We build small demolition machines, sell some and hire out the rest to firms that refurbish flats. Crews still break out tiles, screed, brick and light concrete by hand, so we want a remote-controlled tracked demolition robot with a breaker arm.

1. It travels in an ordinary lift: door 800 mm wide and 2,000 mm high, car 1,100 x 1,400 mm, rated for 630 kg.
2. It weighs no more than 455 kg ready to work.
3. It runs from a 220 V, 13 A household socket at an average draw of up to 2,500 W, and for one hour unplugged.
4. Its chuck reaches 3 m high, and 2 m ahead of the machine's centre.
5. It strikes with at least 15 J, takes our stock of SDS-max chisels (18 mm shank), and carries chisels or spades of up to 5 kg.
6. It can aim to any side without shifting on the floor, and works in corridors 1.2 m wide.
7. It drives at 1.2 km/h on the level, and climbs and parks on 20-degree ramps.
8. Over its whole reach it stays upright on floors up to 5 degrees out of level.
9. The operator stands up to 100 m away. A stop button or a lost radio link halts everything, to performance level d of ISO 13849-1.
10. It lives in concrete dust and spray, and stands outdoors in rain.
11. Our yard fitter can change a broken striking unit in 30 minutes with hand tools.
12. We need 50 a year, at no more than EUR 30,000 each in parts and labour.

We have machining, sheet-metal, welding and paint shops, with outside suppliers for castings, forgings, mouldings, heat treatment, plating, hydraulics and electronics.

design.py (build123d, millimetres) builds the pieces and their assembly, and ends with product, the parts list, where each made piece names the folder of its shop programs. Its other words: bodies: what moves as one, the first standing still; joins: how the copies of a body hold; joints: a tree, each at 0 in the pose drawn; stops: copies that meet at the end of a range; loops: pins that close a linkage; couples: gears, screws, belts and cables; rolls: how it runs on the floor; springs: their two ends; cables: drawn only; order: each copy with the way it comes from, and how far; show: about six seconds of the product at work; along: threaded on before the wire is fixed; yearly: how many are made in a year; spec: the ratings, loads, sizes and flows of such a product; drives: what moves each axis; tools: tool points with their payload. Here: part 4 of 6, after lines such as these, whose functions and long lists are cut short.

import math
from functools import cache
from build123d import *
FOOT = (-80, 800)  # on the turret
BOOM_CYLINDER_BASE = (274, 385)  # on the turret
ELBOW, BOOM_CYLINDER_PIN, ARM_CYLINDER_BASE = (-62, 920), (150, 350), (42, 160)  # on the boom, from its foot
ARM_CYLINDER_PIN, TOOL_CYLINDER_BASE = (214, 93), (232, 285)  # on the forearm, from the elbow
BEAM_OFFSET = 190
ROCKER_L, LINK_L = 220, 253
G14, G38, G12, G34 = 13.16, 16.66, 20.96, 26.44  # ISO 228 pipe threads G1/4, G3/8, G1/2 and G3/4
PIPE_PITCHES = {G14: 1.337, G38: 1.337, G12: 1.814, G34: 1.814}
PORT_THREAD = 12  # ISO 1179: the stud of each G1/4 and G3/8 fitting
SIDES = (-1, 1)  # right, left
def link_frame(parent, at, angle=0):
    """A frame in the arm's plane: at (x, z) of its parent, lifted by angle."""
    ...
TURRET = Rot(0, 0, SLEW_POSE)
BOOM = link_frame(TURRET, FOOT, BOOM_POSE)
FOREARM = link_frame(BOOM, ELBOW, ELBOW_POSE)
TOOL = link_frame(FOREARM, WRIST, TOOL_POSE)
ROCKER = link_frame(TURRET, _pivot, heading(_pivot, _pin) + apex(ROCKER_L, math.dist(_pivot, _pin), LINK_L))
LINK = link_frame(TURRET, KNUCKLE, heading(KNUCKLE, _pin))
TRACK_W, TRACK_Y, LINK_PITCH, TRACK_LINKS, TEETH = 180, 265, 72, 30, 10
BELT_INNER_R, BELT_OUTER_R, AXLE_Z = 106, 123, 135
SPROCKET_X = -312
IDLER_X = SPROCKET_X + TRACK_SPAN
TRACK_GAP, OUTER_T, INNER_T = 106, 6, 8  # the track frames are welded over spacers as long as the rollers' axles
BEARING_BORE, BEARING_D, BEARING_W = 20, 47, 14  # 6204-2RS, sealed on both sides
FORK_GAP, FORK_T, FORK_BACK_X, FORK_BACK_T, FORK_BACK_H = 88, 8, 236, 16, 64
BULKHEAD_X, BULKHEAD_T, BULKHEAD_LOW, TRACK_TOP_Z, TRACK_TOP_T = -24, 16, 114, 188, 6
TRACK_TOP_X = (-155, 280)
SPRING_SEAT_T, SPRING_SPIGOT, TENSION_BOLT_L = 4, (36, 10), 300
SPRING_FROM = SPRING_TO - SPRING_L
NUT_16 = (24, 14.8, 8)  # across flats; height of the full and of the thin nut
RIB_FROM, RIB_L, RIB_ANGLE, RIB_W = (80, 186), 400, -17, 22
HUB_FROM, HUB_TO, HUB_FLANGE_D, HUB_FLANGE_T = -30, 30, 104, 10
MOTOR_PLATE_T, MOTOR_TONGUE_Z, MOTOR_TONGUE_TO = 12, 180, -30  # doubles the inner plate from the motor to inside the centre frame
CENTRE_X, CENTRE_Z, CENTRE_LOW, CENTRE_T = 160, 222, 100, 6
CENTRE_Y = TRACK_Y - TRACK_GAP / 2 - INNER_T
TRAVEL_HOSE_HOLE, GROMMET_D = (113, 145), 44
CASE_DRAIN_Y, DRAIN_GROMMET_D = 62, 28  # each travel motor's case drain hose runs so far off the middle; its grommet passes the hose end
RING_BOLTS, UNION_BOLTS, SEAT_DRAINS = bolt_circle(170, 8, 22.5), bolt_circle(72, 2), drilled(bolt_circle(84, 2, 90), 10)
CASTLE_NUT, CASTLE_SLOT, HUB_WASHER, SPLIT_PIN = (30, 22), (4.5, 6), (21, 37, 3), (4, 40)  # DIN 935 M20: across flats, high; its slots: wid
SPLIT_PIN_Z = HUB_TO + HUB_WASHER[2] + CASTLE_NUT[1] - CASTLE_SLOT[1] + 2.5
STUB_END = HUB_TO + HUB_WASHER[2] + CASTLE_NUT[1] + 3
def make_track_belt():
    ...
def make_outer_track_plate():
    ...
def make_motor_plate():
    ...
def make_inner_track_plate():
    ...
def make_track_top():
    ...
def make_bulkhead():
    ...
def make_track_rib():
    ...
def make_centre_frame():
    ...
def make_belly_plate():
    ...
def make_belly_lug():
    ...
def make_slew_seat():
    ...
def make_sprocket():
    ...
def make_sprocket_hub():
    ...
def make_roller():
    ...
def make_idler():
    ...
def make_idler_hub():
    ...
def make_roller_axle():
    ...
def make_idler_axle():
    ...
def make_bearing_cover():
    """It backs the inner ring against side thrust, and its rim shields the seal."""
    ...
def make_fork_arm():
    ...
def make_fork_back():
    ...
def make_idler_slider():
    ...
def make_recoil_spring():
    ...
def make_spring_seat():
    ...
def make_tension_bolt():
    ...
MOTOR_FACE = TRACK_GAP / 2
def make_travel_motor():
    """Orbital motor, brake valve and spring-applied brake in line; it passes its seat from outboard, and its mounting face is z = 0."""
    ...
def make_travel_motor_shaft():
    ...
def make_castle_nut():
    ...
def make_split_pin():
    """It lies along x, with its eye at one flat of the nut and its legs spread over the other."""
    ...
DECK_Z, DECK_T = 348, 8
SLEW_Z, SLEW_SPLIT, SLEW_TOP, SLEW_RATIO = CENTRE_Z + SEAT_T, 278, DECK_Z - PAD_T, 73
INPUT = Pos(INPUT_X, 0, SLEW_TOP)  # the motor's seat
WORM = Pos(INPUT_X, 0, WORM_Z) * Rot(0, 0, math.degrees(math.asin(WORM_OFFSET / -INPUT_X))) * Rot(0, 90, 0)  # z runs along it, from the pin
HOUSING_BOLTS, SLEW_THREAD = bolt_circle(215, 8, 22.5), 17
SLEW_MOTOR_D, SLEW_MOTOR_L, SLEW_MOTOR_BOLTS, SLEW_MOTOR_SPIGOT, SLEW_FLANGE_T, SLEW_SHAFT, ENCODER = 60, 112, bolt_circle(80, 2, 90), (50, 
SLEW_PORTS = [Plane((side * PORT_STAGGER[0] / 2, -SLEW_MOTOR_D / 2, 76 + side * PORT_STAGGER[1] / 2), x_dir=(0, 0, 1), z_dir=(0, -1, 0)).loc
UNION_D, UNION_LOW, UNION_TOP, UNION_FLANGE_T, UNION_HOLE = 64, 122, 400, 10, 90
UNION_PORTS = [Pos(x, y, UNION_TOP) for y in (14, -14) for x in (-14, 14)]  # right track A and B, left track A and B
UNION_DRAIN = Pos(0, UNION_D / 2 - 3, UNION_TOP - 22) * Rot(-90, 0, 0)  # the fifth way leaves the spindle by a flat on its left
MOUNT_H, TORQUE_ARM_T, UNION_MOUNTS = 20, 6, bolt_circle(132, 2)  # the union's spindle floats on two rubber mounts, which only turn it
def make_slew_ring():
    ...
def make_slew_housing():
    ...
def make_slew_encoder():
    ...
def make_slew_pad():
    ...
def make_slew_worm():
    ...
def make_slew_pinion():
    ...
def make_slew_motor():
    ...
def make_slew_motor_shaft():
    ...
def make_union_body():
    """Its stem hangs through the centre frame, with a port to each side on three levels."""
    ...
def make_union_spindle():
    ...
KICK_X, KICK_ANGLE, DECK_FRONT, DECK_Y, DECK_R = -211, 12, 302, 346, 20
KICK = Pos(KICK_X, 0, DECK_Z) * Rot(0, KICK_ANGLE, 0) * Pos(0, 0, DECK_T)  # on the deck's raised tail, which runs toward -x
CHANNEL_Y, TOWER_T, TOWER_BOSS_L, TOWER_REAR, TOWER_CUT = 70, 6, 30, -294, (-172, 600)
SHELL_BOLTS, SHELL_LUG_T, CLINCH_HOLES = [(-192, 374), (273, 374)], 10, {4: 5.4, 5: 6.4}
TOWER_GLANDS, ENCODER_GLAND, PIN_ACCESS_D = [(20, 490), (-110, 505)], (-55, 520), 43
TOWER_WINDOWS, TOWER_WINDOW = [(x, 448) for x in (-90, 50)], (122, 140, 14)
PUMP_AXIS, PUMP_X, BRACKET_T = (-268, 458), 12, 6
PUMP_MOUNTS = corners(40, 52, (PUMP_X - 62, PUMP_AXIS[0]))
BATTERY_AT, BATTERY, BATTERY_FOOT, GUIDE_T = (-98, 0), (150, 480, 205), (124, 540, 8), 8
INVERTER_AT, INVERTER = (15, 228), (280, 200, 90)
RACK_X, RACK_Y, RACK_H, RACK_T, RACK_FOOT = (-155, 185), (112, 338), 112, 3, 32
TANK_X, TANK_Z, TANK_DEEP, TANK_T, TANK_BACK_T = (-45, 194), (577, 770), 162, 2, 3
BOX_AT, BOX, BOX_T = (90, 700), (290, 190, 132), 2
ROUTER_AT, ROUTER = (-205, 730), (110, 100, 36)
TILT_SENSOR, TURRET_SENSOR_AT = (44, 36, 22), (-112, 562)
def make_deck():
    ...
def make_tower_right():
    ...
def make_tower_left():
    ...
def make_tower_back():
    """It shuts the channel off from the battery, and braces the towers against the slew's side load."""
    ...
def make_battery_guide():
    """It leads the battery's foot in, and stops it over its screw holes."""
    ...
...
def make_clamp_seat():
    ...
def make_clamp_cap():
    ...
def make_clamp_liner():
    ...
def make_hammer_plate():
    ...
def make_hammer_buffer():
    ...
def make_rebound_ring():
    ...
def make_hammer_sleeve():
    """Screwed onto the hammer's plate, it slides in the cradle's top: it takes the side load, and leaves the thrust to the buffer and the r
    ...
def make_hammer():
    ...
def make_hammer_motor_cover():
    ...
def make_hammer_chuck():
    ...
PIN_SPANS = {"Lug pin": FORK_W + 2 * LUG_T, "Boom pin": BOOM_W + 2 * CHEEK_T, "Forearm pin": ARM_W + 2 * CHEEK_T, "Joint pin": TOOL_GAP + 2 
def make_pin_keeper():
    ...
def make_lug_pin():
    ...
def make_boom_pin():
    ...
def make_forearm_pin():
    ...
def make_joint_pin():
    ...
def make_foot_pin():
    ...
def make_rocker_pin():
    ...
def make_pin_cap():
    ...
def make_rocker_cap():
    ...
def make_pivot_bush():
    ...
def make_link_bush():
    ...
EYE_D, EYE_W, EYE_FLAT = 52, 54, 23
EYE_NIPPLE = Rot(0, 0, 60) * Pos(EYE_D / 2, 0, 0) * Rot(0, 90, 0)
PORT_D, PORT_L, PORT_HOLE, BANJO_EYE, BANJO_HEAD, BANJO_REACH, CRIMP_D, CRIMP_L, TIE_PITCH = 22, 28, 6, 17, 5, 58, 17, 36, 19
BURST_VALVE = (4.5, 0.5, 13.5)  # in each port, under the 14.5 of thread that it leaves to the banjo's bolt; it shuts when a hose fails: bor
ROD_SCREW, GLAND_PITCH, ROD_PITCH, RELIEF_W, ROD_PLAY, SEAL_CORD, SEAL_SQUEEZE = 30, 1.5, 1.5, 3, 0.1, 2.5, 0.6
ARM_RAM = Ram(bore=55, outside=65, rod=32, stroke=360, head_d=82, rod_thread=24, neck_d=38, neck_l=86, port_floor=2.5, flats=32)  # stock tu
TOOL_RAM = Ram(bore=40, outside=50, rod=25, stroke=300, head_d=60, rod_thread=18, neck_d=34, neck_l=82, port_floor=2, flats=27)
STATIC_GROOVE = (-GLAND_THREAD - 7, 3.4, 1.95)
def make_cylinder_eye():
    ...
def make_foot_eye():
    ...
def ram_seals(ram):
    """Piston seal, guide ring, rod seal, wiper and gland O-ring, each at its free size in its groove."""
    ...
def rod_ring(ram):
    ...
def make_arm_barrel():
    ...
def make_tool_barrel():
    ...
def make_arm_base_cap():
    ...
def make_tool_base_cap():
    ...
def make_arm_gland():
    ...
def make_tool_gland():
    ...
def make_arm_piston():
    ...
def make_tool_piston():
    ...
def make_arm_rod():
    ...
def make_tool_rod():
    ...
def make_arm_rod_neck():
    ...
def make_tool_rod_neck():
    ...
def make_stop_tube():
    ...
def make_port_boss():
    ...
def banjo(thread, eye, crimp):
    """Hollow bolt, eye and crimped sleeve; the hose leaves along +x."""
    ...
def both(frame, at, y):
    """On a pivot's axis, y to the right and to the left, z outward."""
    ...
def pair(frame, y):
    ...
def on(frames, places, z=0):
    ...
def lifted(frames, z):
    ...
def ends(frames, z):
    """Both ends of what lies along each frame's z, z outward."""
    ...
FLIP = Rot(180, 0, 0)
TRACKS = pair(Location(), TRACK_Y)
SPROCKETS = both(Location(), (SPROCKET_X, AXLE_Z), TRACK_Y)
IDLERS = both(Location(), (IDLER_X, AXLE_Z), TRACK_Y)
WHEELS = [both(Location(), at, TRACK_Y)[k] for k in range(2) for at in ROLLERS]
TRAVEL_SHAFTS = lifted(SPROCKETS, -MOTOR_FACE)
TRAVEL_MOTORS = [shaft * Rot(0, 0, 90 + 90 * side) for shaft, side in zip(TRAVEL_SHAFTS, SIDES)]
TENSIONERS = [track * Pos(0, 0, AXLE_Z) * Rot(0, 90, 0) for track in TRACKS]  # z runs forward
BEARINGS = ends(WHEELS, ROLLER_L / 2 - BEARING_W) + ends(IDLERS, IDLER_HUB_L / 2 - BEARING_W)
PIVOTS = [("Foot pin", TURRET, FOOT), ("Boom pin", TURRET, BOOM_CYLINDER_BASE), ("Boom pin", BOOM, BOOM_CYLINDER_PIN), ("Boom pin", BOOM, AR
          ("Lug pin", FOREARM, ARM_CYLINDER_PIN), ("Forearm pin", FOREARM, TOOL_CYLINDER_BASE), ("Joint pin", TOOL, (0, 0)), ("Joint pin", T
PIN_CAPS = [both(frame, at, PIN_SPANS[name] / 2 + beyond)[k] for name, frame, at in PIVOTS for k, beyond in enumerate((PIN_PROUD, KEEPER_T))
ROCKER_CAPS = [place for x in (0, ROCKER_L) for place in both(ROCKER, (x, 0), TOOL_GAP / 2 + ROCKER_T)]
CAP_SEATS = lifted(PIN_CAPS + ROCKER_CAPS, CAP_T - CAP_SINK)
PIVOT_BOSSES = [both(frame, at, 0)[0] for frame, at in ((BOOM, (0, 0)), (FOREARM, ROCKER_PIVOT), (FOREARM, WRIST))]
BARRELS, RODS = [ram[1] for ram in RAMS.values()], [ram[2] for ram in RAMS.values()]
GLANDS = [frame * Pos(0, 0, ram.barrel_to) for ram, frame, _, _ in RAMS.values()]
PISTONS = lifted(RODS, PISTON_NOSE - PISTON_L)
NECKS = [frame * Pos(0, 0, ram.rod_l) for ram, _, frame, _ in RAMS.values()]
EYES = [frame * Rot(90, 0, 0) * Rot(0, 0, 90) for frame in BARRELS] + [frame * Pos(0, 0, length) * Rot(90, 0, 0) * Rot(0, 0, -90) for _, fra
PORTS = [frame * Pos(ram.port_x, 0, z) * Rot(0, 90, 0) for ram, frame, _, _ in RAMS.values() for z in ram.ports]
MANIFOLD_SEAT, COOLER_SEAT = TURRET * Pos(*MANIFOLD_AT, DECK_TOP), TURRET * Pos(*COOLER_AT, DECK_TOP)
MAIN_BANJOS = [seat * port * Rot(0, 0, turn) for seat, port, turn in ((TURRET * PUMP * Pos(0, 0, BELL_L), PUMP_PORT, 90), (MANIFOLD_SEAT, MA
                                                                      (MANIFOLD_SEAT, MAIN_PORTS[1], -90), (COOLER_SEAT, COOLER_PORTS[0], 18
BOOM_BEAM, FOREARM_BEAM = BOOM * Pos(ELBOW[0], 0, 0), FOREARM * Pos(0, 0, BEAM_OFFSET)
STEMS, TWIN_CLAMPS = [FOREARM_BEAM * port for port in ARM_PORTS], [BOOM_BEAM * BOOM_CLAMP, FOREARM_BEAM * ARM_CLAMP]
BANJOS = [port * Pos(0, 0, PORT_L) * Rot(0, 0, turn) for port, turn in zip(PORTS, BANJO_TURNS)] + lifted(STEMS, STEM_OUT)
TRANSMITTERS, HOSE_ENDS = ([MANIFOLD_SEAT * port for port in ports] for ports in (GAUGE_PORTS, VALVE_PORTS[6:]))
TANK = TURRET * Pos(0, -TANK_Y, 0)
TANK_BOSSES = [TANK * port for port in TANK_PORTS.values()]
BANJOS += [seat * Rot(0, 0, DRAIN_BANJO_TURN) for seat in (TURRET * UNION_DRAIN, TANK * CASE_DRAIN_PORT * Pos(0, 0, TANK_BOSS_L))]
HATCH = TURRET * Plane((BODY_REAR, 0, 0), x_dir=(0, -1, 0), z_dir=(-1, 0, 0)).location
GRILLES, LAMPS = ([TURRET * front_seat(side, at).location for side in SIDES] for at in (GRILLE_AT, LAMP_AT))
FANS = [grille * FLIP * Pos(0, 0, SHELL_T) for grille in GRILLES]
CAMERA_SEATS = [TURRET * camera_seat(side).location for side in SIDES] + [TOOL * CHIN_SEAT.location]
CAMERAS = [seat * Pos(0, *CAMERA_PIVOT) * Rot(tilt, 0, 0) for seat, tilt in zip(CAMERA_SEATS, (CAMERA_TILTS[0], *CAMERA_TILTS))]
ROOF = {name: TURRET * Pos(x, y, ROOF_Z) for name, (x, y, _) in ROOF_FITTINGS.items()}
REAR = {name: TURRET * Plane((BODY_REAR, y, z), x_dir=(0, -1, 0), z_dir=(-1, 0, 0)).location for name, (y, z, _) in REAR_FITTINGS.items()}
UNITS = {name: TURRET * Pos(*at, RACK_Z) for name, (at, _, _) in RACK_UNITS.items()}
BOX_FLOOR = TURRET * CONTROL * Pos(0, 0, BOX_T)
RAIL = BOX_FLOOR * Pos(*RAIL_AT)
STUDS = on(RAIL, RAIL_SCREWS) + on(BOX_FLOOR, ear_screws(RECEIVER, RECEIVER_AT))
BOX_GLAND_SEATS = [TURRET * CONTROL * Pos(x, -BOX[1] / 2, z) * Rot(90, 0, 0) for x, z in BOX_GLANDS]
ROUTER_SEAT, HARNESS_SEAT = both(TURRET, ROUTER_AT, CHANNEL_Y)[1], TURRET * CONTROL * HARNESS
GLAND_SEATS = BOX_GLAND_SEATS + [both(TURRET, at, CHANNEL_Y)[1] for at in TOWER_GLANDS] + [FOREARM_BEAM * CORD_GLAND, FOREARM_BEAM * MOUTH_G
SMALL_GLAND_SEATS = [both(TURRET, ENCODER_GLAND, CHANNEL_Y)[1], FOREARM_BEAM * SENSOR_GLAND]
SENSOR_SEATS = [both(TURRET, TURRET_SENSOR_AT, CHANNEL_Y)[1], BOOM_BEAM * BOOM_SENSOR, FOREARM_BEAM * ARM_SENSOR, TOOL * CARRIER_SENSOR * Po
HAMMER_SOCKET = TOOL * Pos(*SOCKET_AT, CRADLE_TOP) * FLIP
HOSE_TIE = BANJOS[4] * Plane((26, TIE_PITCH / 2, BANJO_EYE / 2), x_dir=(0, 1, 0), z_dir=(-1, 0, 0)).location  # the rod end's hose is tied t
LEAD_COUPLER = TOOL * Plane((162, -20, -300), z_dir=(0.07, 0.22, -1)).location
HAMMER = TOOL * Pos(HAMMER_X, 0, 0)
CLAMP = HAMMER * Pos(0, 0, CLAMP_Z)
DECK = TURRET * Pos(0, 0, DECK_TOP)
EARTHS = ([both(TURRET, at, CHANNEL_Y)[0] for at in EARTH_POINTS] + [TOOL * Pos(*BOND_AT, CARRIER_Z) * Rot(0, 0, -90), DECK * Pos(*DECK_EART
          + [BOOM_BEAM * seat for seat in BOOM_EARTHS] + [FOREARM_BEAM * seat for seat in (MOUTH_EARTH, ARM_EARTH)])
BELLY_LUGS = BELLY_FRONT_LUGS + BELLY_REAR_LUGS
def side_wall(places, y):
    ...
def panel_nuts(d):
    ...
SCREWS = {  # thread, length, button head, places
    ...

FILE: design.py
    "Conduit screw": (5, 12, True, [FOREARM_BEAM * CONDUIT_SCREW]),
    "Twin clamp screw": (6, 35, False, lifted(TWIN_CLAMPS, TWIN_CLAMP[2] + TWIN_COVER)),
}
BONDING = {"Earth washer": "Earth screw", "Box washer": "Box screw", "Lid washer": "Lid screw", "Shell washer": "Shell bolt", "Panel washer": "Panel screw"}  # their teeth cut through the coat, and earth each cover
WASHER_SEATS = {washer: SCREWS[name][3] for washer, name in BONDING.items()}
SCREWS |= {name: (*SCREWS[name][:3], lifted(SCREWS[name][3], TOOTHED[SCREWS[name][0]][2])) for name in BONDING.values()}
SEAL_NAMES = ("piston seal", "guide ring", "rod seal", "wiper", "gland ring")
SEAL_SEATS = (PISTONS, PISTONS, GLANDS, GLANDS, lifted(GLANDS, STATIC_GROOVE[0] + STATIC_GROOVE[1] / 2))
PLACES = {name: row[3] for name, row in SCREWS.items()} | WASHER_SEATS | {
    "Centre frame": [Location()],
    "Slew seat": [Pos(0, 0, CENTRE_Z)], "Belly plate": [Location()], "Belly lug": BELLY_LUGS,
    "Inner track plate": pair(Location(), CENTRE_Y + INNER_T / 2), "Motor plate": pair(Location(), CENTRE_Y - MOTOR_PLATE_T / 2),
    "Outer track plate": pair(Location(), TRACK_Y + (TRACK_GAP + OUTER_T) / 2),
    "Track top": [track * Pos(TRACK_TOP_X[0], 0, TRACK_TOP_Z) for track in TRACKS],
    "Bulkhead": [track * Pos(BULKHEAD_X, 0, AXLE_Z) for track in TRACKS],
    "Track rib": [link_frame(Pos(0, side * (TRACK_Y + TRACK_GAP / 2 + OUTER_T), 0), RIB_FROM, RIB_ANGLE) * Rot(90 - 90 * side, 0, 0) for side in SIDES],
    "Roller": WHEELS, "Roller axle": WHEELS, "Idler": IDLERS, "Idler hub": IDLERS, "Idler axle": IDLERS, "Bearing inner ring": BEARINGS, "Bearing outer ring": BEARINGS, "Bearing cover": lifted(BEARINGS, BEARING_W),
    "Fork arm": [place for track in TRACKS for place in pair(track * Pos(IDLER_X, 0, AXLE_Z), (FORK_GAP + FORK_T) / 2)],
    "Fork back": [track * Pos(FORK_BACK_X, 0, AXLE_Z) for track in TRACKS],
    "Idler slider": ends(IDLERS, FORK_GAP / 2 + FORK_T),
    "Tension bolt": lifted(TENSIONERS, FORK_BACK_X + FORK_BACK_T), "Tension nut": lifted(TENSIONERS, SPRING_FROM - SPRING_SEAT_T - NUT_16[1]),
    "Lock nut": [place * Pos(0, 0, z) for place in TENSIONERS for z in (SPRING_FROM - SPRING_SEAT_T - sum(NUT_16[1:]), BULKHEAD_X + BULKHEAD_T)],
    "Recoil spring": lifted(TENSIONERS, SPRING_FROM), "Spring seat": [place * seat for place in TENSIONERS for seat in (Pos(0, 0, FORK_BACK_X) * FLIP, Pos(0, 0, SPRING_FROM - SPRING_SEAT_T))],
    "Travel motor": TRAVEL_MOTORS, "Travel motor shaft": TRAVEL_SHAFTS, "Sprocket": SPROCKETS, "Sprocket hub": SPROCKETS,
    "Hub washer": lifted(SPROCKETS, HUB_TO), "Castle nut": lifted(SPROCKETS, HUB_TO + HUB_WASHER[2]), "Split pin": lifted(SPROCKETS, SPLIT_PIN_Z),
    "Track belt": [track * Pos(SPROCKET_X, 0, AXLE_Z) for track in TRACKS],
    "Slew ring": [Location()], "Union body": [Location()], "Slew housing": [TURRET], "Union spindle": [TURRET], "Union seal": [DECK], "Slew pad": [TURRET * Pos(0, 0, SLEW_TOP)],
    "Slew worm": [TURRET * WORM], "Slew pinion": [TURRET * INPUT], "Slew motor": [TURRET * INPUT], "Slew motor shaft": [TURRET * INPUT], "Slew encoder": [TURRET * INPUT * Pos(0, 0, SLEW_MOTOR_L)],
    "Deck": [TURRET], "Tower right": pair(TURRET, CHANNEL_Y - TOWER_T / 2)[:1], "Tower left": pair(TURRET, CHANNEL_Y - TOWER_T / 2)[1:],
    "Tower back": [TURRET], "Battery guide": [TURRET * KICK * Pos(0, 0, GUIDE_T / 2) * turn for turn in (FLIP, Location())], "Nose plate": [TURRET * Pos(DECK_FRONT, 0, 0)], "Cylinder lug": pair(TURRET, (BOOM_W + CHEEK_T) / 2),
    "Tower boss": both(TURRET, FOOT, (TOOL_GAP + TOWER_BOSS_L) / 2),
    "Shell lug": [link_frame(TURRET, at) * Pos(0, side * (BODY_Y - SHELL_T - SHELL_LUG_T / 2), 0) for side in SIDES for at in SHELL_BOLTS],
    "Pipe elbow": [MANIFOLD_SEAT * port for port in VALVE_PORTS[:6]] + [TURRET * INPUT * port for port in SLEW_PORTS], "Pipe coupling": [TURRET * port for port in UNION_PORTS],
    **{name: [TURRET * Pos(start) for start in PIPE_STARTS[k:k + (2 if name == "Slew pipe" else 1)]] for name, k in PIPES.items()}, "Hose end": HOSE_ENDS, "Pressure transmitter": TRANSMITTERS,
    "Valve manifold": [MANIFOLD_SEAT], "Oil cooler": [COOLER_SEAT], "Rubber mount": on(DECK, PUMP_MOUNTS + UNION_MOUNTS), "Pump bracket": [TURRET * Pos(0, PUMP_AXIS[0], 0)],
    "Pump motor": [TURRET * PUMP], "Pump motor shaft": [TURRET * PUMP], "Coupling": [TURRET * PUMP], "Pump bell": [TURRET * PUMP],
    "Gear pump": [TURRET * PUMP * Pos(0, 0, BELL_L)], "Pump shaft": [TURRET * PUMP * Pos(0, 0, BELL_L)],
    "Tank shell": [TANK], "Tank back": [TANK * Pos(0, TANK_BACK_T / 2, 0)], "Tank end": [TANK * Pos(x, 0, 0) for x in (TANK_X[0] + 4, TANK_X[1] - 4)], "Tank baffle": [TANK * Pos(BAFFLE_X, 0, 0)],
    "Suction boss": TANK_BOSSES[:1], "Tank boss": TANK_BOSSES[1:], "Case drain boss": [TANK * CASE_DRAIN_PORT], "Main banjo": MAIN_BANJOS,
    **{name: [place] for name, place in zip(TANK_PORTS, lifted(TANK_BOSSES, TANK_BOSS_L))},
    "Battery": [TURRET * KICK * Pos(*BATTERY_AT)], "Inverter": [DECK * Pos(*INVERTER_AT)], "Electrics rack": [TURRET], "Router": [ROUTER_SEAT],
    "Charger": [UNITS["charger"]], "Motor controller": [UNITS["drive"]], "Converter": [UNITS["converter"]], "Contactor": [UNITS["contactor"]],
    "Control box": [TURRET * CONTROL], "Box rim": [TURRET * CONTROL * Pos(0, 0, RIM_Z)], "Box gasket": [TURRET * CONTROL * Pos(0, 0, BOX[2])], "Box lid": [TURRET * CONTROL * Pos(0, 0, LID_Z)],
    "Lid post": on(TURRET * CONTROL, LID_SCREWS, RIM_Z), "Harness socket": [HARNESS_SEAT], "Harness plug": [HARNESS_SEAT], "Standoff": on(TURRET * CONTROL * Pos(*BOARD_AT), BOARD_HOLES),
    "Valve board": [TURRET * CONTROL * Pos(*BOARD_AT, STANDOFF_L)], "DIN rail": [RAIL], "Radio receiver": [BOX_FLOOR * Pos(*RECEIVER_AT)],
    **{name: [RAIL * Pos(x, 0, 0)] for name, (x, _) in zip(("Breaker", "Safety relay", "Hammer relay"), RAIL_UNITS.values())},
    "Cable gland": GLAND_SEATS, "Small cable gland": SMALL_GLAND_SEATS, "Gland nut": [seat * FLIP * Pos(0, 0, BOX_T) for seat in BOX_GLAND_SEATS],
    **{name: [TURRET] for name in ("Side frame right", "Side frame left", "Hood right", "Hood left", "Rear cover", "Rear panel")},
    "Cover gusset": [TURRET * place for place in gusset_places()], "Side panel": pair(TURRET, BODY_Y + SHELL_T / 2), "Battery hatch": [HATCH],
    "Side gutter": [TURRET * Pos(sum(SIDE_GUTTER_X) / 2, side * BODY_Y, SIDE_SLOT_Z[0] - GUTTER_T) * Rot(0, 0, 90 + 90 * side) for side in SIDES],
    "Cover gutter": [TURRET * Pos(cover_gutter_lip(side)) * Rot(0, 0, 90 + 90 * side) for side in SIDES],
    "Clinch nut": [place * FLIP for place in side_wall(PANEL_SCREWS, BODY_Y - SHELL_T) + lifted(SCREWS["Unit screw"][3], -3 - RACK_T) + on(HATCH, HATCH_SCREWS, -SHELL_T)],
    "Small clinch nut": [place * FLIP for place in on(CAMERA_SEATS[:2], CAMERA_SCREWS, -SHELL_T)],
    "Stud": lifted(STUDS, -BOX_T), "Stud nut": lifted(STUDS[:2], 1) + lifted(STUDS[2:], 3), "Earth tag": EARTHS, "Hammer socket": [HAMMER_SOCKET], "Hammer plug": [HAMMER_SOCKET],
    "Frame grommet": [Pos(-CENTRE_X, side * TRAVEL_HOSE_HOLE[0], TRAVEL_HOSE_HOLE[1]) * Rot(0, -90, 0) for side in SIDES], "Edge trim": side_wall(TOWER_WINDOWS, CHANNEL_Y - TOWER_T / 2)[:2],
    "Drain grommet": [Pos(-CENTRE_X, side * CASE_DRAIN_Y, TRAVEL_HOSE_HOLE[1]) * Rot(0, -90, 0) for side in SIDES],
    "Tower plug": both(TURRET, BOOM_CYLINDER_BASE, CHANNEL_Y)[1:],
    "Grille": GRILLES, "Fan": FANS, "Work lamp": LAMPS, "Lamp lens": LAMPS, "Camera bracket": CAMERA_SEATS, "Side camera": CAMERAS[:2], "Tool camera": CAMERAS[2:],
    "Auxiliary socket": [ROOF["socket"]], "Key switch": [ROOF["key"]], "Push button": [ROOF["reset"]], "Emergency stop button": [ROOF["stop"], REAR["stop"]], "Mains inlet": [REAR["inlet"]], "Rear camera": [REAR["camera"]],
    "Warning light": [REAR["beacon"]], "Ultrasonic sensor": [REAR["sensor right"], REAR["sensor left"]], "Antenna": [REAR["radio"], REAR["router"]],
    "Small panel nut": panel_nuts(16), "Panel nut": panel_nuts(22) + [TOOL * Pos(*SOCKET_AT, CARRIER_Z)], "Large panel nut": panel_nuts(40) + [HARNESS_SEAT * FLIP * Pos(0, 0, BOX_T)],
    "Boom beam": [BOOM_BEAM], "Boom cap": [BOOM_BEAM * Pos(0, 0, BOOM_TO)], "Boom cheek": pair(BOOM, (BOOM_W + CHEEK_T) / 2), "Boom bridge": [link_frame(BOOM, *bridge) for bridge in BRIDGES],
    "Ear cover": [BOOM * Pos(EAR_X + 6, 0, sum(EAR_Z) / 2)], "Foot boss": PIVOT_BOSSES[:1], "Pivot boss": PIVOT_BOSSES[1:], "Elbow boss": both(BOOM, ELBOW, 0)[:1],
    "Hose sleeve": [BOOM * Pos(*GUIDE_AT)], "Hose clip": [BOOM * Pos(*GUIDE_AT, CLIP_Z)], "Twin clamp": TWIN_CLAMPS, "Tilt sensor": SENSOR_SEATS, "Hose tie": [HOSE_TIE], "Lead coupler": [LEAD_COUPLER],
    "Bulkhead end": STEMS, "Bulkhead nut": STEMS, "Mouth plate": [FOREARM_BEAM * Pos(MOUTH_X, 0, 0)], "Cord conduit": [FOREARM_BEAM * Pos(CONDUIT_AT) * Rot(0, 90, 0)],
    "Conduit clip": [FOREARM_BEAM * Pos(CONDUIT_SCREW.position) * Pos(0, -ARM_WALL, 0)], "Slot trim": [FOREARM_BEAM * Pos(HOSE_HOLE_X, 0, (ARM_W + CLOSING_T) / 2)],
    "Thin ring": [place for frame, at, y in ((BOOM, BOOM_CYLINDER_PIN, FORK_W / 2), (BOOM, ARM_CYLINDER_BASE, FORK_W / 2), (FOREARM, (0, 0), ARM_W / 2 + CHEEK_T), (TURRET, BOOM_CYLINDER_BASE, FORK_W / 2)) for place in both(frame, at, y)],
    "Thick ring": both(FOREARM, TOOL_CYLINDER_BASE, FORK_W / 2),
    "Forearm beam": [FOREARM_BEAM], "Closing plate": [FOREARM * Pos(0, 0, BEAM_OFFSET + ARM_W / 2)], "Elbow cheek": pair(FOREARM, (ARM_W + CHEEK_T) / 2), "Elbow lug": pair(FOREARM, (FORK_W + LUG_T) / 2),
    "Rocker": pair(ROCKER, (TOOL_GAP + ROCKER_T) / 2), "Link plate": pair(LINK, (FORK_W + LINK_T) / 2), "Link web": [link_frame(LINK, (LINK_L / 2, LINK_BOW - LINK_R), 90 + WEB_ARC[0])],
    "Tool cheek": pair(TOOL, (TOOL_GAP + CHEEK_T) / 2), "Cheek tie": both(TOOL, TIE_AT, 0)[:1], "Cradle top": [TOOL * Pos(0, 0, CARRIER_Z)], "Cradle front": [TOOL], "Cradle side": pair(TOOL, CRADLE_Y - CRADLE_T / 2),
    "Clamp seat": [CLAMP], "Clamp cap": [CLAMP * Rot(0, 0, 180)], "Clamp liner": [CLAMP, CLAMP * Rot(0, 0, 180)],
    "Hammer plate": [TOOL * Pos(0, 0, HAMMER_TOP)], "Hammer buffer": [TOOL * Pos(0, 0, PLATE_TOP)], "Hammer sleeve": on(TOOL, SLEEVES, PLATE_TOP), "Rebound ring": on(TOOL, SLEEVES, CARRIER_Z), "Sensor pad": [TOOL * CARRIER_SENSOR],
    "Hammer": [HAMMER], "Hammer motor cover": [HAMMER], "Hammer chuck": [HAMMER],
    **{pin: [both(frame, at, 0)[0] for name, frame, at in PIVOTS if name == pin] for pin in PIN_SPANS},
    "Rocker pin": [both(ROCKER, (x, 0), 0)[0] for x in (0, ROCKER_L)], "Pin cap": PIN_CAPS, "Rocker cap": ROCKER_CAPS, "Grease screw": CAP_SEATS[4::2],
    "Pin keeper": [both(frame, at, PIN_SPANS[name] / 2)[1] for name, frame, at in PIVOTS], "Grease nipple": [EYES[0] * EYE_NIPPLE, PIVOT_BOSSES[0] * FOOT_NIPPLE],
    "Pivot bush": ends(PIVOT_BOSSES, BOSS_L / 2) + both(BOOM, ELBOW, ELBOW_BOSS_L / 2) + ends(EYES, EYE_W / 2),

    "Link bush": [place for x in (0, LINK_L) for place in both(LINK, (x, 0), FORK_W / 2 + LINK_T)],
    "Foot eye": EYES[:1], "Cylinder eye": EYES[1:], "Port boss": PORTS, "Burst valve": PORTS, "Banjo": BANJOS, "Stop tube": RODS[:1],
    **{f"{size} {name}": places[part] for size, part in (("Arm", slice(2)), ("Tool", slice(2, 3)))
       for name, places in (("barrel", BARRELS), ("base cap", BARRELS), ("gland", GLANDS), ("piston", PISTONS), ("rod", RODS), ("rod neck", NECKS), ("rod ring", lifted(RODS, -RELIEF_W / 2)), *zip(SEAL_NAMES, SEAL_SEATS))},
}


def copies(name, piece=None):
    piece = screw(*SCREWS[name][:3]) if piece is None else piece
    return [place * piece for place in PLACES[name]]


if __name__ == "__main__":
    arm_seals, tool_seals = ram_seals(ARM_RAM), ram_seals(TOOL_RAM)
    assembly = Compound(children=[
        *copies("Earth washer", toothed_washer(6)),  # Earth washer
        *copies("Box washer", toothed_washer(5)),  # Box washer
        *copies("Lid washer", toothed_washer(4)),  # Lid washer
        *copies("Shell washer", toothed_washer(10)),  # Shell washer
        *copies("Panel washer", toothed_washer(5)),  # Panel washer
        *copies("Centre frame", make_centre_frame()),  # Centre frame
        *copies("Slew seat", make_slew_seat()),  # Slew seat
        *copies("Belly plate", make_belly_plate()),  # Belly plate
        *copies("Belly lug", make_belly_lug()),  # Belly lug
        *copies("Inner track plate", make_inner_track_plate()),  # Inner track plate
        *copies("Motor plate", make_motor_plate()),  # Motor plate
        *copies("Outer track plate", make_outer_track_plate()),  # Outer track plate
        *copies("Track top", make_track_top()),  # Track top
        *copies("Bulkhead", make_bulkhead()),  # Bulkhead
        *copies("Track rib", make_track_rib()),  # Track rib
        *copies("Roller", make_roller()),  # Roller
        *copies("Roller axle", make_roller_axle()),  # Roller axle
        *copies("Idler", make_idler()),  # Idler
        *copies("Idler hub", make_idler_hub()),  # Idler hub
        *copies("Idler axle", make_idler_axle()),  # Idler axle
        *copies("Bearing inner ring", tube(BEARING_BORE, 28.6, 0, BEARING_W)),  # Bearing inner ring
        *copies("Bearing outer ring", tube(28.8, BEARING_D, 0, BEARING_W)),  # Bearing outer ring
        *copies("Bearing cover", make_bearing_cover()),  # Bearing cover
        *copies("Fork arm", make_fork_arm()),  # Fork arm
        *copies("Fork back", make_fork_back()),  # Fork back
        *copies("Idler slider", make_idler_slider()),  # Idler slider
        *copies("Tension bolt", make_tension_bolt()),  # Tension bolt
        *copies("Tension nut", nut(16, *NUT_16[:2])),  # Tension nut
        *copies("Lock nut", nut(16, *NUT_16[::2])),  # Lock nut
        *copies("Spring seat", make_spring_seat()),  # Spring seat
        *copies("Recoil spring", make_recoil_spring()),  # Recoil spring
        *copies("Travel motor", make_travel_motor()),  # Travel motor
        *copies("Travel motor shaft", make_travel_motor_shaft()),  # Travel motor shaft
        *copies("Sprocket", make_sprocket()),  # Sprocket
        *copies("Sprocket hub", make_sprocket_hub()),  # Sprocket hub
        *copies("Castle nut", make_castle_nut()),  # Castle nut
        *copies("Hub washer", tube(*HUB_WASHER[:2], 0, HUB_WASHER[2])),  # Hub washer
        *copies("Split pin", make_split_pin()),  # Split pin
        *copies("Track belt", make_track_belt()),  # Track belt
        *copies("Slew ring", make_slew_ring()),  # Slew ring
        *copies("Union body", make_union_body()),  # Union body
        *copies("Slew housing", make_slew_housing()),  # Slew housing
        *copies("Union spindle", make_union_spindle()),  # Union spindle
        *copies("Union seal", make_union_seal()),  # Union seal
        *copies("Slew pad", make_slew_pad()),  # Slew pad
        *copies("Slew encoder", make_slew_encoder()),  # Slew encoder
        *copies("Slew worm", make_slew_worm()),  # Slew worm
        *copies("Slew pinion", make_slew_pinion()),  # Slew pinion
        *copies("Slew motor", make_slew_motor()),  # Slew motor
        *copies("Slew motor shaft", make_slew_motor_shaft()),  # Slew motor shaft
        *copies("Deck", make_deck()),  # Deck
        *copies("Tower right", make_tower_right()),  # Tower right
        *copies("Tower left", make_tower_left()),  # Tower left
        *copies("Tower back", make_tower_back()),  # Tower back
        *copies("Battery guide", make_battery_guide()),  # Battery guide
        *copies("Nose plate", make_nose_plate()),  # Nose plate
        *copies("Cylinder lug", make_cylinder_lug()),  # Cylinder lug
        *copies("Tower boss", make_tower_boss()),  # Tower boss
        *copies("Shell lug", make_shell_lug()),  # Shell lug
        *copies("Valve manifold", make_valve_manifold()),  # Valve manifold
        *copies("Pressure transmitter", make_pressure_transmitter()),  # Pressure transmitter
        *copies("Hose end", make_hose_end()),  # Hose end
        *copies("Pipe elbow", make_pipe_elbow()),  # Pipe elbow
        *copies("Pipe coupling", make_pipe_coupling()),  # Pipe coupling
        *copies("Slew pipe", make_slew_pipe()),  # Slew pipe
        *copies("Right pipe A", make_right_pipe_a()),  # Right pipe A
        *copies("Right pipe B", make_right_pipe_b()),  # Right pipe B
        *copies("Left pipe A", make_left_pipe_a()),  # Left pipe A
        *copies("Left pipe B", make_left_pipe_b()),  # Left pipe B
        *copies("Oil cooler", make_oil_cooler()),  # Oil cooler
        *copies("Rubber mount", make_rubber_mount()),  # Rubber mount
        *copies("Pump bracket", make_pump_bracket()),  # Pump bracket
        *copies("Pump motor", make_pump_motor()),  # Pump motor
        *copies("Pump motor shaft", make_pump_motor_shaft()),  # Pump motor shaft
        *copies("Coupling", make_coupling()),  # Coupling
        *copies("Pump bell", make_pump_bell()),  # Pump bell
        *copies("Gear pump", make_gear_pump()),  # Gear pump
        *copies("Pump shaft", make_pump_shaft()),  # Pump shaft
        *copies("Tank shell", make_tank_shell()),  # Tank shell
        *copies("Tank back", make_tank_back()),  # Tank back
        *copies("Tank end", make_tank_end()),  # Tank end
        *copies("Tank boss", make_tank_boss()),  # Tank boss
        *copies("Suction boss", make_suction_boss()),  # Suction boss
        *copies("Case drain boss", make_case_drain_boss()),  # Case drain boss
        *copies("Tank baffle", make_tank_baffle()),  # Tank baffle
        *copies("Drain plug", tank_fitting(16, 11, 16)),  # Drain plug
        *copies("Main banjo", banjo(G38, 25, 20)),  # Main banjo
        *copies("Suction strainer", tank_fitting(SUCTION_END[0], 8 + SUCTION_END[1], 130, G34)),  # Suction strainer
        *copies("Breather", tank_fitting(42, 30, 12)),  # Breather
        *copies("Return filter", make_return_filter()),  # Return filter
        *copies("Fill coupling", tank_fitting(24, 44, 12)),  # Fill coupling
        *copies("Sight glass", tank_fitting(20, 12, 12)),  # Sight glass
        *copies("Battery", make_battery()),  # Battery
        *copies("Inverter", cased_unit(INVERTER, 4)),  # Inverter
        *copies("Electrics rack", make_electrics_rack()),  # Electrics rack
        *copies("Router", cased_unit(ROUTER, fins=False)),  # Router
        *copies("Charger", cased_unit(*RACK_UNITS["charger"][1:])),  # Charger
        *copies("Motor controller", cased_unit(*RACK_UNITS["drive"][1:])),  # Motor controller
        *copies("Converter", cased_unit(*RACK_UNITS["converter"][1:])),  # Converter
        *copies("Contactor", cased_unit(*RACK_UNITS["contactor"][1:], fins=False)),  # Contactor
        *copies("Control box", make_control_box()),  # Control box
        *copies("Box rim", make_box_rim()),  # Box rim
        *copies("Box gasket", make_box_gasket()),  # Box gasket
        *copies("Lid post", tube(4, LID_POST_D, 0, LID_Z - RIM_Z)),  # Lid post
        *copies("Harness socket", panel_unit(40, [(52, 0), (52, 4), (42, 4), (42, 12)], 12)),  # Harness socket
        *copies("Harness plug", plug_shell(50, 12, 48)),  # Harness plug
        *copies("Box lid", make_box_lid()),  # Box lid
        *copies("Standoff", tube(3, STANDOFF_D, 0, STANDOFF_L)),  # Standoff
        *copies("Valve board", make_valve_board()),  # Valve board
        *copies("DIN rail", make_din_rail()),  # DIN rail
        *copies("Radio receiver", cased_unit(RECEIVER, fins=False)),  # Radio receiver
        *copies("Breaker", rail_unit(RAIL_UNITS["breaker"][1])),  # Breaker
        *copies("Safety relay", make_safety_relay()),  # Safety relay
        *copies("Hammer relay", rail_unit(RAIL_UNITS["relay"][1])),  # Hammer relay
        *copies("Cable gland", panel_unit(20, [(26, 0), (26, 16), (20, 22)], 10, bore=14)),  # Cable gland
        *copies("Small cable gland", panel_unit(12, [(17, 0), (17, 13), (12, 18)], 8, bore=6.5)),  # Small cable gland
        *copies("Gland nut", nut(20, 24, 4)),  # Gland nut
        *copies("Side frame right", make_side_frame_right()),  # Side frame right
        *copies("Side frame left", make_side_frame_left()),  # Side frame left
        *copies("Hood right", make_hood_right()),  # Hood right
        *copies("Hood left", make_hood_left()),  # Hood left
        *copies("Rear cover", make_rear_cover()),  # Rear cover
        *copies("Rear panel", make_rear_panel()),  # Rear panel
        *copies("Cover gusset", make_cover_gusset()),  # Cover gusset
        *copies("Side panel", make_side_panel()),  # Side panel
        *copies("Side gutter", make_side_gutter()),  # Side gutter
        *copies("Cover gutter", make_cover_gutter()),  # Cover gutter
        *copies("Battery hatch", make_battery_hatch()),  # Battery hatch
        *copies("Clinch nut", clinch_nut(5, 8.7)),  # Clinch nut
        *copies("Small clinch nut", clinch_nut(4, 7.9)),  # Small clinch nut
        *copies("Stud", tube(0, 4, 0, 10)),  # Stud
        *copies("Stud nut", nut(4, 7, 3.2)),  # Stud nut
        *copies("Earth tag", make_earth_tag()),  # Earth tag
        *copies("Frame grommet", grommet(GROMMET_D, CENTRE_T)),  # Frame grommet
        *copies("Drain grommet", grommet(DRAIN_GROMMET_D, CENTRE_T)),  # Drain grommet
        *copies("Edge trim", edge_trim(TOWER_WINDOW, TOWER_T, 6)),  # Edge trim
        *copies("Tower plug", make_tower_plug()),  # Tower plug
        *copies("Grille", make_grille()),  # Grille
        *copies("Fan", make_fan()),  # Fan
        *copies("Work lamp", make_work_lamp()),  # Work lamp
        *copies("Lamp lens", make_lamp_lens()),  # Lamp lens
        *copies("Camera bracket", make_camera_bracket()),  # Camera bracket
        *copies("Side camera", make_side_camera()),  # Side camera
        *copies("Tool camera", make_tool_camera()),  # Tool camera
        *copies("Auxiliary socket", make_deck_socket()),  # Auxiliary socket
        *copies("Key switch", panel_unit(16, [(20, 0), (20, 4), (12, 4), (12, 16)], 30)),  # Key switch
        *copies("Push button", panel_unit(16, [(20, 0), (20, 4), (12, 4), (12, 16)], 30)),  # Push button
        *copies("Emergency stop button", panel_unit(22, [(29, 0), (29, 6), (20, 6), (20, 12), (32, 12), (32, 22), (24, 26)], 45)),  # Emergency stop button
        *copies("Mains inlet", panel_unit(40, [(62, 0), (62, 6), (50, 6), (50, 22)], 30)),  # Mains inlet
        *copies("Rear camera", panel_unit(22, [(30, 0), (30, 12), (16, 18)], 24)),  # Rear camera
        *copies("Warning light", panel_unit(22, [(44, 0), (44, 8), (38, 20), (22, 26)], 30)),  # Warning light
        *copies("Ultrasonic sensor", panel_unit(22, [(28, 0), (26, 5)], 22)),  # Ultrasonic sensor
        *copies("Antenna", make_rod_antenna()),  # Antenna
        *copies("Small panel nut", nut(16, 19, 4)),  # Small panel nut
        *copies("Panel nut", nut(22, 27, 5)),  # Panel nut
        *copies("Large panel nut", nut(40, 46, 6)),  # Large panel nut
        *copies("Boom beam", make_boom_beam()),  # Boom beam
        *copies("Boom cap", make_boom_cap()),  # Boom cap
        *copies("Foot boss", make_foot_boss()),  # Foot boss
        *copies("Grease nipple", make_grease_nipple()),  # Grease nipple
        *copies("Hose sleeve", make_hose_sleeve()),  # Hose sleeve
        *copies("Hose clip", make_hose_clip()),  # Hose clip
        *copies("Twin clamp", make_twin_clamp()),  # Twin clamp
        *copies("Tilt sensor", cased_unit(TILT_SENSOR, fins=False)),  # Tilt sensor
        *copies("Boom cheek", make_boom_cheek()),  # Boom cheek
        *copies("Boom bridge", make_boom_bridge()),  # Boom bridge
        *copies("Ear cover", make_ear_cover()),  # Ear cover
        *copies("Pivot boss", make_pivot_boss()),  # Pivot boss
        *copies("Elbow boss", make_elbow_boss()),  # Elbow boss
        *copies("Thin ring", make_thin_ring()),  # Thin ring
        *copies("Thick ring", make_thick_ring()),  # Thick ring
        *copies("Forearm beam", make_forearm_beam()),  # Forearm beam
        *copies("Closing plate", make_closing_plate()),  # Closing plate
        *copies("Mouth plate", make_mouth_plate()),  # Mouth plate
        *copies("Cord conduit", tube(*CONDUIT[:2], 0, CONDUIT[2])),  # Cord conduit
        *copies("Conduit clip", make_conduit_clip()),  # Conduit clip
        *copies("Bulkhead end", make_bulkhead_end()),  # Bulkhead end
        *copies("Bulkhead nut", nut(STEM_D, *STEM_NUT)),  # Bulkhead nut
        *copies("Slot trim", edge_trim(HOSE_SLOT, CLOSING_T, 2.5)),  # Slot trim
        *copies("Hose tie", hose_band(CRIMP_D, 1.2, 4.8, TIE_PITCH)),  # Hose tie
        *copies("Elbow cheek", make_elbow_cheek()),  # Elbow cheek
        *copies("Elbow lug", make_elbow_lug()),  # Elbow lug
        *copies("Rocker", make_rocker()),  # Rocker
        *copies("Link plate", make_link_plate()),  # Link plate
        *copies("Link web", make_link_web()),  # Link web
        *copies("Tool cheek", make_tool_cheek()),  # Tool cheek
        *copies("Cheek tie", make_cheek_tie()),  # Cheek tie
        *copies("Sensor pad", make_sensor_pad()),  # Sensor pad
        *copies("Cradle top", make_cradle_top()),  # Cradle top
        *copies("Cradle front", make_cradle_front()),  # Cradle front
        *copies("Cradle side", make_cradle_side()),  # Cradle side
        *copies("Clamp seat", make_clamp_seat()),  # Clamp seat
        *copies("Clamp cap", make_clamp_cap()),  # Clamp cap
        *copies("Clamp liner", make_clamp_liner()),  # Clamp liner
        *copies("Hammer plate", make_hammer_plate()),  # Hammer plate
        *copies("Hammer buffer", make_hammer_buffer()),  # Hammer buffer
        *copies("Hammer sleeve", make_hammer_sleeve()),  # Hammer sleeve
        *copies("Rebound ring", make_rebound_ring()),  # Rebound ring
        *copies("Hammer socket", panel_unit(22, [(30, 0), (30, 3), (24, 3), (24, 10)], 24)),  # Hammer socket
        *copies("Hammer plug", plug_shell(30, 10, 48)),  # Hammer plug
        *copies("Lead coupler", sleeve((5, -20), (7, -20), (10, -8), (10, 8), (7, 20), (5, 20))),  # Lead coupler
        *copies("Hammer", make_hammer()),  # Hammer
        *copies("Hammer motor cover", make_hammer_motor_cover()),  # Hammer motor cover
        *copies("Hammer chuck", make_hammer_chuck()),  # Hammer chuck
        *copies("Lug pin", make_lug_pin()),  # Lug pin
        *copies("Boom pin", make_boom_pin()),  # Boom pin
        *copies("Forearm pin", make_forearm_pin()),  # Forearm pin
        *copies("Joint pin", make_joint_pin()),  # Joint pin
        *copies("Foot pin", make_foot_pin()),  # Foot pin
        *copies("Rocker pin", make_rocker_pin()),  # Rocker pin
        *copies("Pin keeper", make_pin_keeper()),  # Pin keeper
        *copies("Pin cap", make_pin_cap()),  # Pin cap
        *copies("Rocker cap", make_rocker_cap()),  # Rocker cap
        *copies("Grease screw", make_grease_screw()),  # Grease screw
        *copies("Pivot bush", make_pivot_bush()),  # Pivot bush
        *copies("Link bush", make_link_bush()),  # Link bush
        *copies("Cylinder eye", make_cylinder_eye()),  # Cylinder eye
        *copies("Foot eye", make_foot_eye()),  # Foot eye
        *copies("Port boss", make_port_boss()),  # Port boss
        *copies("Burst valve", tube(BURST_VALVE[0], G14, *BURST_VALVE[1:])),  # Burst valve
        *copies("Banjo", banjo(G14, PORT_D, CRIMP_D)),  # Banjo
        *copies("Stop tube", make_stop_tube()),  # Stop tube
        *copies("Arm barrel", make_arm_barrel()),  # Arm barrel
        *copies("Arm base cap", make_arm_base_cap()),  # Arm base cap
        *copies("Arm gland", make_arm_gland()),  # Arm gland
        *copies("Arm piston", make_arm_piston()),  # Arm piston
        *copies("Arm rod", make_arm_rod()),  # Arm rod
        *copies("Arm rod neck", make_arm_rod_neck()),  # Arm rod neck
        *copies("Arm rod ring", rod_ring(ARM_RAM)),  # Arm rod ring
        *copies("Arm piston seal", arm_seals[0]),  # Arm piston seal
        *copies("Arm guide ring", arm_seals[1]),  # Arm guide ring
        *copies("Arm rod seal", arm_seals[2]),  # Arm rod seal
        *copies("Arm wiper", arm_seals[3]),  # Arm wiper
        *copies("Arm gland ring", arm_seals[4]),  # Arm gland ring
        *copies("Tool barrel", make_tool_barrel()),  # Tool barrel
        *copies("Tool base cap", make_tool_base_cap()),  # Tool base cap
        *copies("Tool gland", make_tool_gland()),  # Tool gland
        *copies("Tool piston", make_tool_piston()),  # Tool piston
        *copies("Tool rod", make_tool_rod()),  # Tool rod
        *copies("Tool rod neck", make_tool_rod_neck()),  # Tool rod neck
        *copies("Tool rod ring", rod_ring(TOOL_RAM)),  # Tool rod ring
        *copies("Tool piston seal", tool_seals[0]),  # Tool piston seal
        *copies("Tool guide ring", tool_seals[1]),  # Tool guide ring
        *copies("Tool rod seal", tool_seals[2]),  # Tool rod seal
        *copies("Tool wiper", tool_seals[3]),  # Tool wiper
        *copies("Tool gland ring", tool_seals[4]),  # Tool gland ring
        *copies("Roller screw"),  # Roller screw
        *copies("Idler screw"),  # Idler screw
        *copies("Travel motor bolt"),  # Travel motor bolt
        *copies("Sprocket bolt"),  # Sprocket bolt
        *copies("Slew ring bolt"),  # Slew ring bolt
        *copies("Slew housing bolt"),  # Slew housing bolt
        *copies("Slew motor screw"),  # Slew motor screw
        *copies("Union body screw"),  # Union body screw
        *copies("Manifold screw"),  # Manifold screw
        *copies("Mount screw"),  # Mount screw
        *copies("Bell screw"),  # Bell screw
        *copies("Pump screw"),  # Pump screw
        *copies("Cooler screw"),  # Cooler screw
        *copies("Tank screw"),  # Tank screw
        *copies("Battery screw"),  # Battery screw
        *copies("Inverter screw"),  # Inverter screw
        *copies("Rack screw"),  # Rack screw
        *copies("Unit screw"),  # Unit screw
        *copies("Router screw"),  # Router screw
        *copies("Box screw"),  # Box screw
        *copies("Earth screw"),  # Earth screw
        *copies("Board screw"),  # Board screw
        *copies("Lid screw"),  # Lid screw
        *copies("Fan screw"),  # Fan screw
        *copies("Lamp screw"),  # Lamp screw
        *copies("Bracket screw"),  # Bracket screw
        *copies("Camera screw"),  # Camera screw
        *copies("Shell bolt"),  # Shell bolt
        *copies("Panel screw"),  # Panel screw
        *copies("Cap screw"),  # Cap screw
        *copies("Clamp screw"),  # Clamp screw
        *copies("Hammer screw"),  # Hammer screw
        *copies("Sensor screw"),  # Sensor screw
        *copies("Clip screw"),  # Clip screw
        *copies("Conduit screw"),  # Conduit screw
        *copies("Twin clamp screw"),  # Twin clamp screw
        *copies("Sleeve screw"),  # Sleeve screw
        *copies("Belly screw"),  # Belly screw
    ])

# ---------------------------------------------------------------- pieces
BLACK, DARK, SLATE, GREY, SILVER = "#1b1b1d paint", "#38393d paint", "#474a5a paint", "#8b8e8f paint", "#b4b4b2 paint"
S355, S235, DC01, C45, BRONZE = "structural steel S355", "mild steel S235", "steel DC01", "steel C45", "phosphor bronze"
SHELL_SHEET = "aluminium 5754-H111"  # soft enough to bend at a radius of its own thickness
MADE = [
    (S355, BLACK, ("Centre frame", "Slew seat", "Inner track plate", "Motor plate", "Outer track plate", "Track top", "Bulkhead", "Track rib", "Idler", "Idler hub", "Fork arm", "Fork back", "Spring seat", "Belly plate", "Belly lug")),
    (C45, BLACK, ("Roller", "Sprocket", "Sprocket hub")),
    (C45, "blackened steel", ("Roller axle", "Idler axle", "Idler slider", "Rocker cap", "Hammer sleeve")),
    (S235, "blackened steel", ("Bearing cover",)),
    ("spring steel", "blackened steel", ("Recoil spring",)),
    (S355, DARK, ("Deck", "Slew pad", "Tower right", "Tower left", "Tower back", "Battery guide", "Nose plate", "Cylinder lug", "Tower boss", "Shell lug")),
    (S235, BLACK, ("Pump bracket", "Tank boss", "Suction boss", "Case drain boss")),
    (DC01, BLACK, ("Tank shell", "Tank back", "Tank end", "Tank baffle", "Camera bracket")),
    (S235, "zinc steel", tuple(PIPES)),
    (S355, "zinc steel", ("Hammer plate",)),
    ("aluminium 6061-T6", "aluminium", ("Pump bell",)),
    (DC01, GREY, ("Electrics rack", "Control box", "Box rim", "Box lid")),
    (SHELL_SHEET, GREY, ("Side frame right", "Side frame left", "Rear cover", "Rear panel", "Cover gusset", "Side panel", "Battery hatch")),
    (SHELL_SHEET, DARK, ("Hood right", "Hood left", "Side gutter", "Cover gutter")),
    ("foam", "black foam", ("Box gasket",)),
    ("FR4", "green", ("Valve board",)),
    (S355, GREY, ("Boom beam", "Forearm beam", "Boom bridge", "Foot boss", "Pivot boss", "Elbow boss", "Rocker", "Link plate", "Link web", "Cheek tie", "Mouth plate")),
    (S355, SLATE, ("Boom cheek", "Ear cover", "Thin ring", "Thick ring", "Closing plate", "Elbow cheek", "Elbow lug", "Tool cheek", "Pin keeper", "Sensor pad")),
    (S235, GREY, ("Boom cap",)),
    (S355, "#46444a paint", ("Cradle front", "Cradle side", "Cradle top")),
    (S235, "#7d786c paint", ("Clamp seat", "Clamp cap")),
    ("rubber NR", "black rubber", ("Clamp liner", "Hammer buffer", "Rebound ring")),
    ("alloy steel 42CrMo4", "blackened steel", (*PIN_SPANS, "Rocker pin")),
    ("brass C360", "brass", ("Pin cap",)),
    (BRONZE, "bronze", ("Pivot bush", "Link bush")),
    (S355, SILVER, ("Foot eye", "Cylinder eye", "Port boss", *[f"{size} {name}" for size in ("Arm", "Tool") for name in ("barrel", "base cap", "rod neck")])),
    ("cast iron", SILVER, ("Arm gland", "Tool gland")),
    (C45, "steel", ("Arm piston", "Tool piston")),
    (S235, "steel", ("Stop tube",)),
    (C45, "chrome", ("Arm rod", "Tool rod")),
]


def thread(male, d, pitch, start, end):
    point = lambda p: [0, 0, p] if isinstance(p, (int, float)) else list(p)
    return {"male": male, "d": d, "pitch": pitch, "from": point(start), "to": point(end)}


def tapped(d, pitch, places, z0, z1, frame=Location()):
    return [thread(False, d, pitch, *(tuple((frame * Pos(x, y, z)).position) for z in (z0, z1))) for x, y in places]


def bought(name, finish, grams, material="steel", threads=None):
    return {"bought": name, "finish": finish, "material": material, "grams": grams} | ({"threads": threads} if threads else {})


def panel_fitting(name, finish, grams, d, neck=12):
    return bought(name, finish, grams, "PA6", [thread(True, d, 1.5, 0, -neck)])


def pipe_thread(male, d, length, face=Location()):
    return thread(male, d, PIPE_PITCHES[d], *(tuple((face * Pos(0, 0, z)).position) for z in (0, -length)))


def main_ports(*faces):
    return [pipe_thread(False, G38, MAIN_PORT_THREAD, face) for face in faces]


def small_ports(*faces):
    return [pipe_thread(False, G14, PORT_THREAD + 1, face) for face in faces]


STUD_THREAD = [pipe_thread(True, G14, PORT_THREAD)]
TRAVEL_MOTOR = "hydraulic orbital wheel motor 200 cm3 with spring-applied multi-disc brake 400 N m, brake valve and release shuttle, case drain port G1/4, pilot 95, shaft 25"
SLEW_DRIVE = "worm gear slewing reducer SE7 73:1 with ball slewing bearing and right-angle input 1:1"
SLEW_MOTOR = "hydraulic orbital motor 32 cm3, shaft 16, side ports G1/4, with a multi-turn CAN encoder on its tacho shaft"
UNION = "hydraulic rotary union, 5 ways G1/4 (four for 21 MPa, one case drain with two inlets), with torque arm"
PUMP_MOTOR = "brushless motor 48 V 1500 W 3200 rpm 4.5 N m with Hall sensors"
GEAR_PUMP = "two-stage hydraulic gear pump 1.7 + 4.6 cm3, 20 MPa, the large stage unloading at 3.8 MPa, 19 mm inlet tail"  # 20 L/min, or 5 L/min at 14 MPa, from the motor's 4.5 N m
BREAKER = "electric demolition hammer 220 V 1300 W 19 J, SDS-max, without handles"
HAMMER_PLUG = "keyed round connector, 250 V 16 A, IP67, plug and socket with cord grips"
HARNESS_PLUG = "keyed round connector, 37 poles, 24 V 5 A, IP67, plug and socket"
LAMP = "LED work lamp 24 V 10 W with visor"
CAMERA = "wireless camera 24 V 4 W with whip antenna"
CAMERA_THREADS = [thread(False, 4, 0.7, (side * CAMERA_W / 2, 0, 0), (side * (CAMERA_W / 2 - 8), 0, 0)) for side in SIDES]
BLACK_PLASTIC = "black plastic"
PIECES = {name: {"folder": name.lower().replace(" ", "_"), "material": material, "finish": finish} for material, finish, names in MADE for name in names}
PIECES |= {name: {"bought": f"ISO{7380 if button else 4762} M{d}x{length}" + " with thread lock" * (name not in (*BONDING.values(), "Fan screw", "Board screw")), "finish": "blackened steel"} for name, (d, length, button, _) in SCREWS.items()}
PIECES |= {
    **{f"Bearing {ring} ring": bought("ball bearing 6204-2RS, sealed on both sides", "steel", grams, "bearing steel 100Cr6") for ring, grams in (("inner", 36), ("outer", 70))},
    "Tension bolt": {"bought": f"ISO4017 M16x{TENSION_BOLT_L}"}, "Lock nut": {"bought": "ISO4035 M16"}, "Tension nut": {"bought": "ISO4032 M16"},
    "Standoff": {"bought": f"STANDOFF M3x{STANDOFF_L}"}, "Lid post": {"bought": f"STANDOFF M4x{LID_Z - RIM_Z}"}, "Clinch nut": {"bought": "CLINCH M5"}, "Small clinch nut": {"bought": "CLINCH M4"}, "Stud": {"bought": "STUD M4x10"}, "Stud nut": {"bought": "ISO4032 M4"},
    "Earth tag": bought("ring terminal M6 for an earth wire", "copper", 2, "copper"),
    **{washer: bought(f"toothed lock washer DIN 6797 A {bore}", "blackened steel", round(t * outside**2 / 280, 1)) for washer, name in BONDING.items() for bore, outside, t in [TOOTHED[SCREWS[name][0]]]},
    "Frame grommet": bought(f"rubber grommet {GROMMET_D} for {CENTRE_T} mm plate", "black rubber", 9, "rubber NBR"),
    "Drain grommet": bought(f"rubber grommet {DRAIN_GROMMET_D} for {CENTRE_T} mm plate", "black rubber", 6, "rubber NBR"),
    "Edge trim": bought(f"rubber edge trim (grommet strip) for {TOWER_T} mm plate", "black rubber", 22, "rubber NBR"),
    "Tower plug": bought(f"blind rubber grommet {PIN_ACCESS_D} for {TOWER_T} mm plate", "black rubber", 9, "rubber NBR"),
    "Harness socket": panel_fitting(HARNESS_PLUG, BLACK, 110, 40), "Harness plug": bought(HARNESS_PLUG, BLACK, 120, "PA6"),
    "Track belt": bought("rubber track belt 180 x 72 x 30 with steel cords and core bars", "#35312c rubber", 15000, "rubber"),
    "Travel motor": bought(TRAVEL_MOTOR, BLACK, 9500, "cast iron"),

    "Travel motor shaft": bought(TRAVEL_MOTOR, "steel", 900, threads=[thread(True, 20, 1.5, MOTOR_FACE + HUB_TO - 3, MOTOR_FACE + STUB_END)]),
    "Castle nut": bought("castle nut DIN 935 M20 x 1.5", "zinc steel", 70, threads=[thread(False, 20, 1.5, 0, CASTLE_NUT[1] - CASTLE_SLOT[1])]),
    "Hub washer": {"bought": "ISO7089 M20"}, "Split pin": bought(f"split pin ISO 1234 {SPLIT_PIN[0]} x {SPLIT_PIN[1]}", "zinc steel", 4) | {"set": True},
    "Slew ring": bought(SLEW_DRIVE, BLACK, 10000, threads=tapped(10, 1.5, RING_BOLTS, SLEW_Z, SLEW_Z + 20)),
    "Slew housing": bought(SLEW_DRIVE, BLACK, 11400, "cast iron", tapped(10, 1.5, HOUSING_BOLTS, SLEW_TOP, SLEW_TOP - SLEW_THREAD) + tapped(8, 1.25, SLEW_MOTOR_BOLTS, 0, -SLEW_THREAD, INPUT)),
    "Slew worm": bought(SLEW_DRIVE, "steel", 900), "Slew pinion": bought(SLEW_DRIVE, "steel", 100),
    "Slew motor": bought(SLEW_MOTOR, BLACK, 2200, "cast iron", small_ports(*SLEW_PORTS)), "Slew motor shaft": bought(SLEW_MOTOR, "steel", 140), "Slew encoder": bought(SLEW_MOTOR, BLACK, 120, "aluminium"),
    "Union body": bought(UNION, "zinc steel", 3550, threads=tapped(6, 1, UNION_BOLTS, CENTRE_Z, CENTRE_Z + UNION_FLANGE_T)), "Union spindle": bought(UNION, "zinc steel", 2400, threads=small_ports(*UNION_PORTS, UNION_DRAIN)),
    "Union seal": bought(f"split rubber membrane grommet {UNION_HOLE} for {DECK_T} mm plate, bore {UNION_D}", "black rubber", 20, "rubber NBR"),
    "Valve manifold": bought("hydraulic manifold: 6 proportional 4/3 valves with 24 V 0.8 A coils, load-holding valves, relief valve 14 MPa, supply pressure transmitter", "aluminium", 9500, "aluminium",
                             main_ports(*MAIN_PORTS) + small_ports(*VALVE_PORTS, *GAUGE_PORTS)),
    "Pressure transmitter": bought("CAN pressure transmitter 24 V, 0 to 25 MPa, 0.15%, G1/4, IP67, with M12 Y-plug", "steel", 65, "stainless steel 304", STUD_THREAD),
    "Pipe elbow": bought("adjustable stud elbow 8L to G1/4 with cutting ring, ISO 8434-1", "zinc steel", 65, threads=STUD_THREAD),
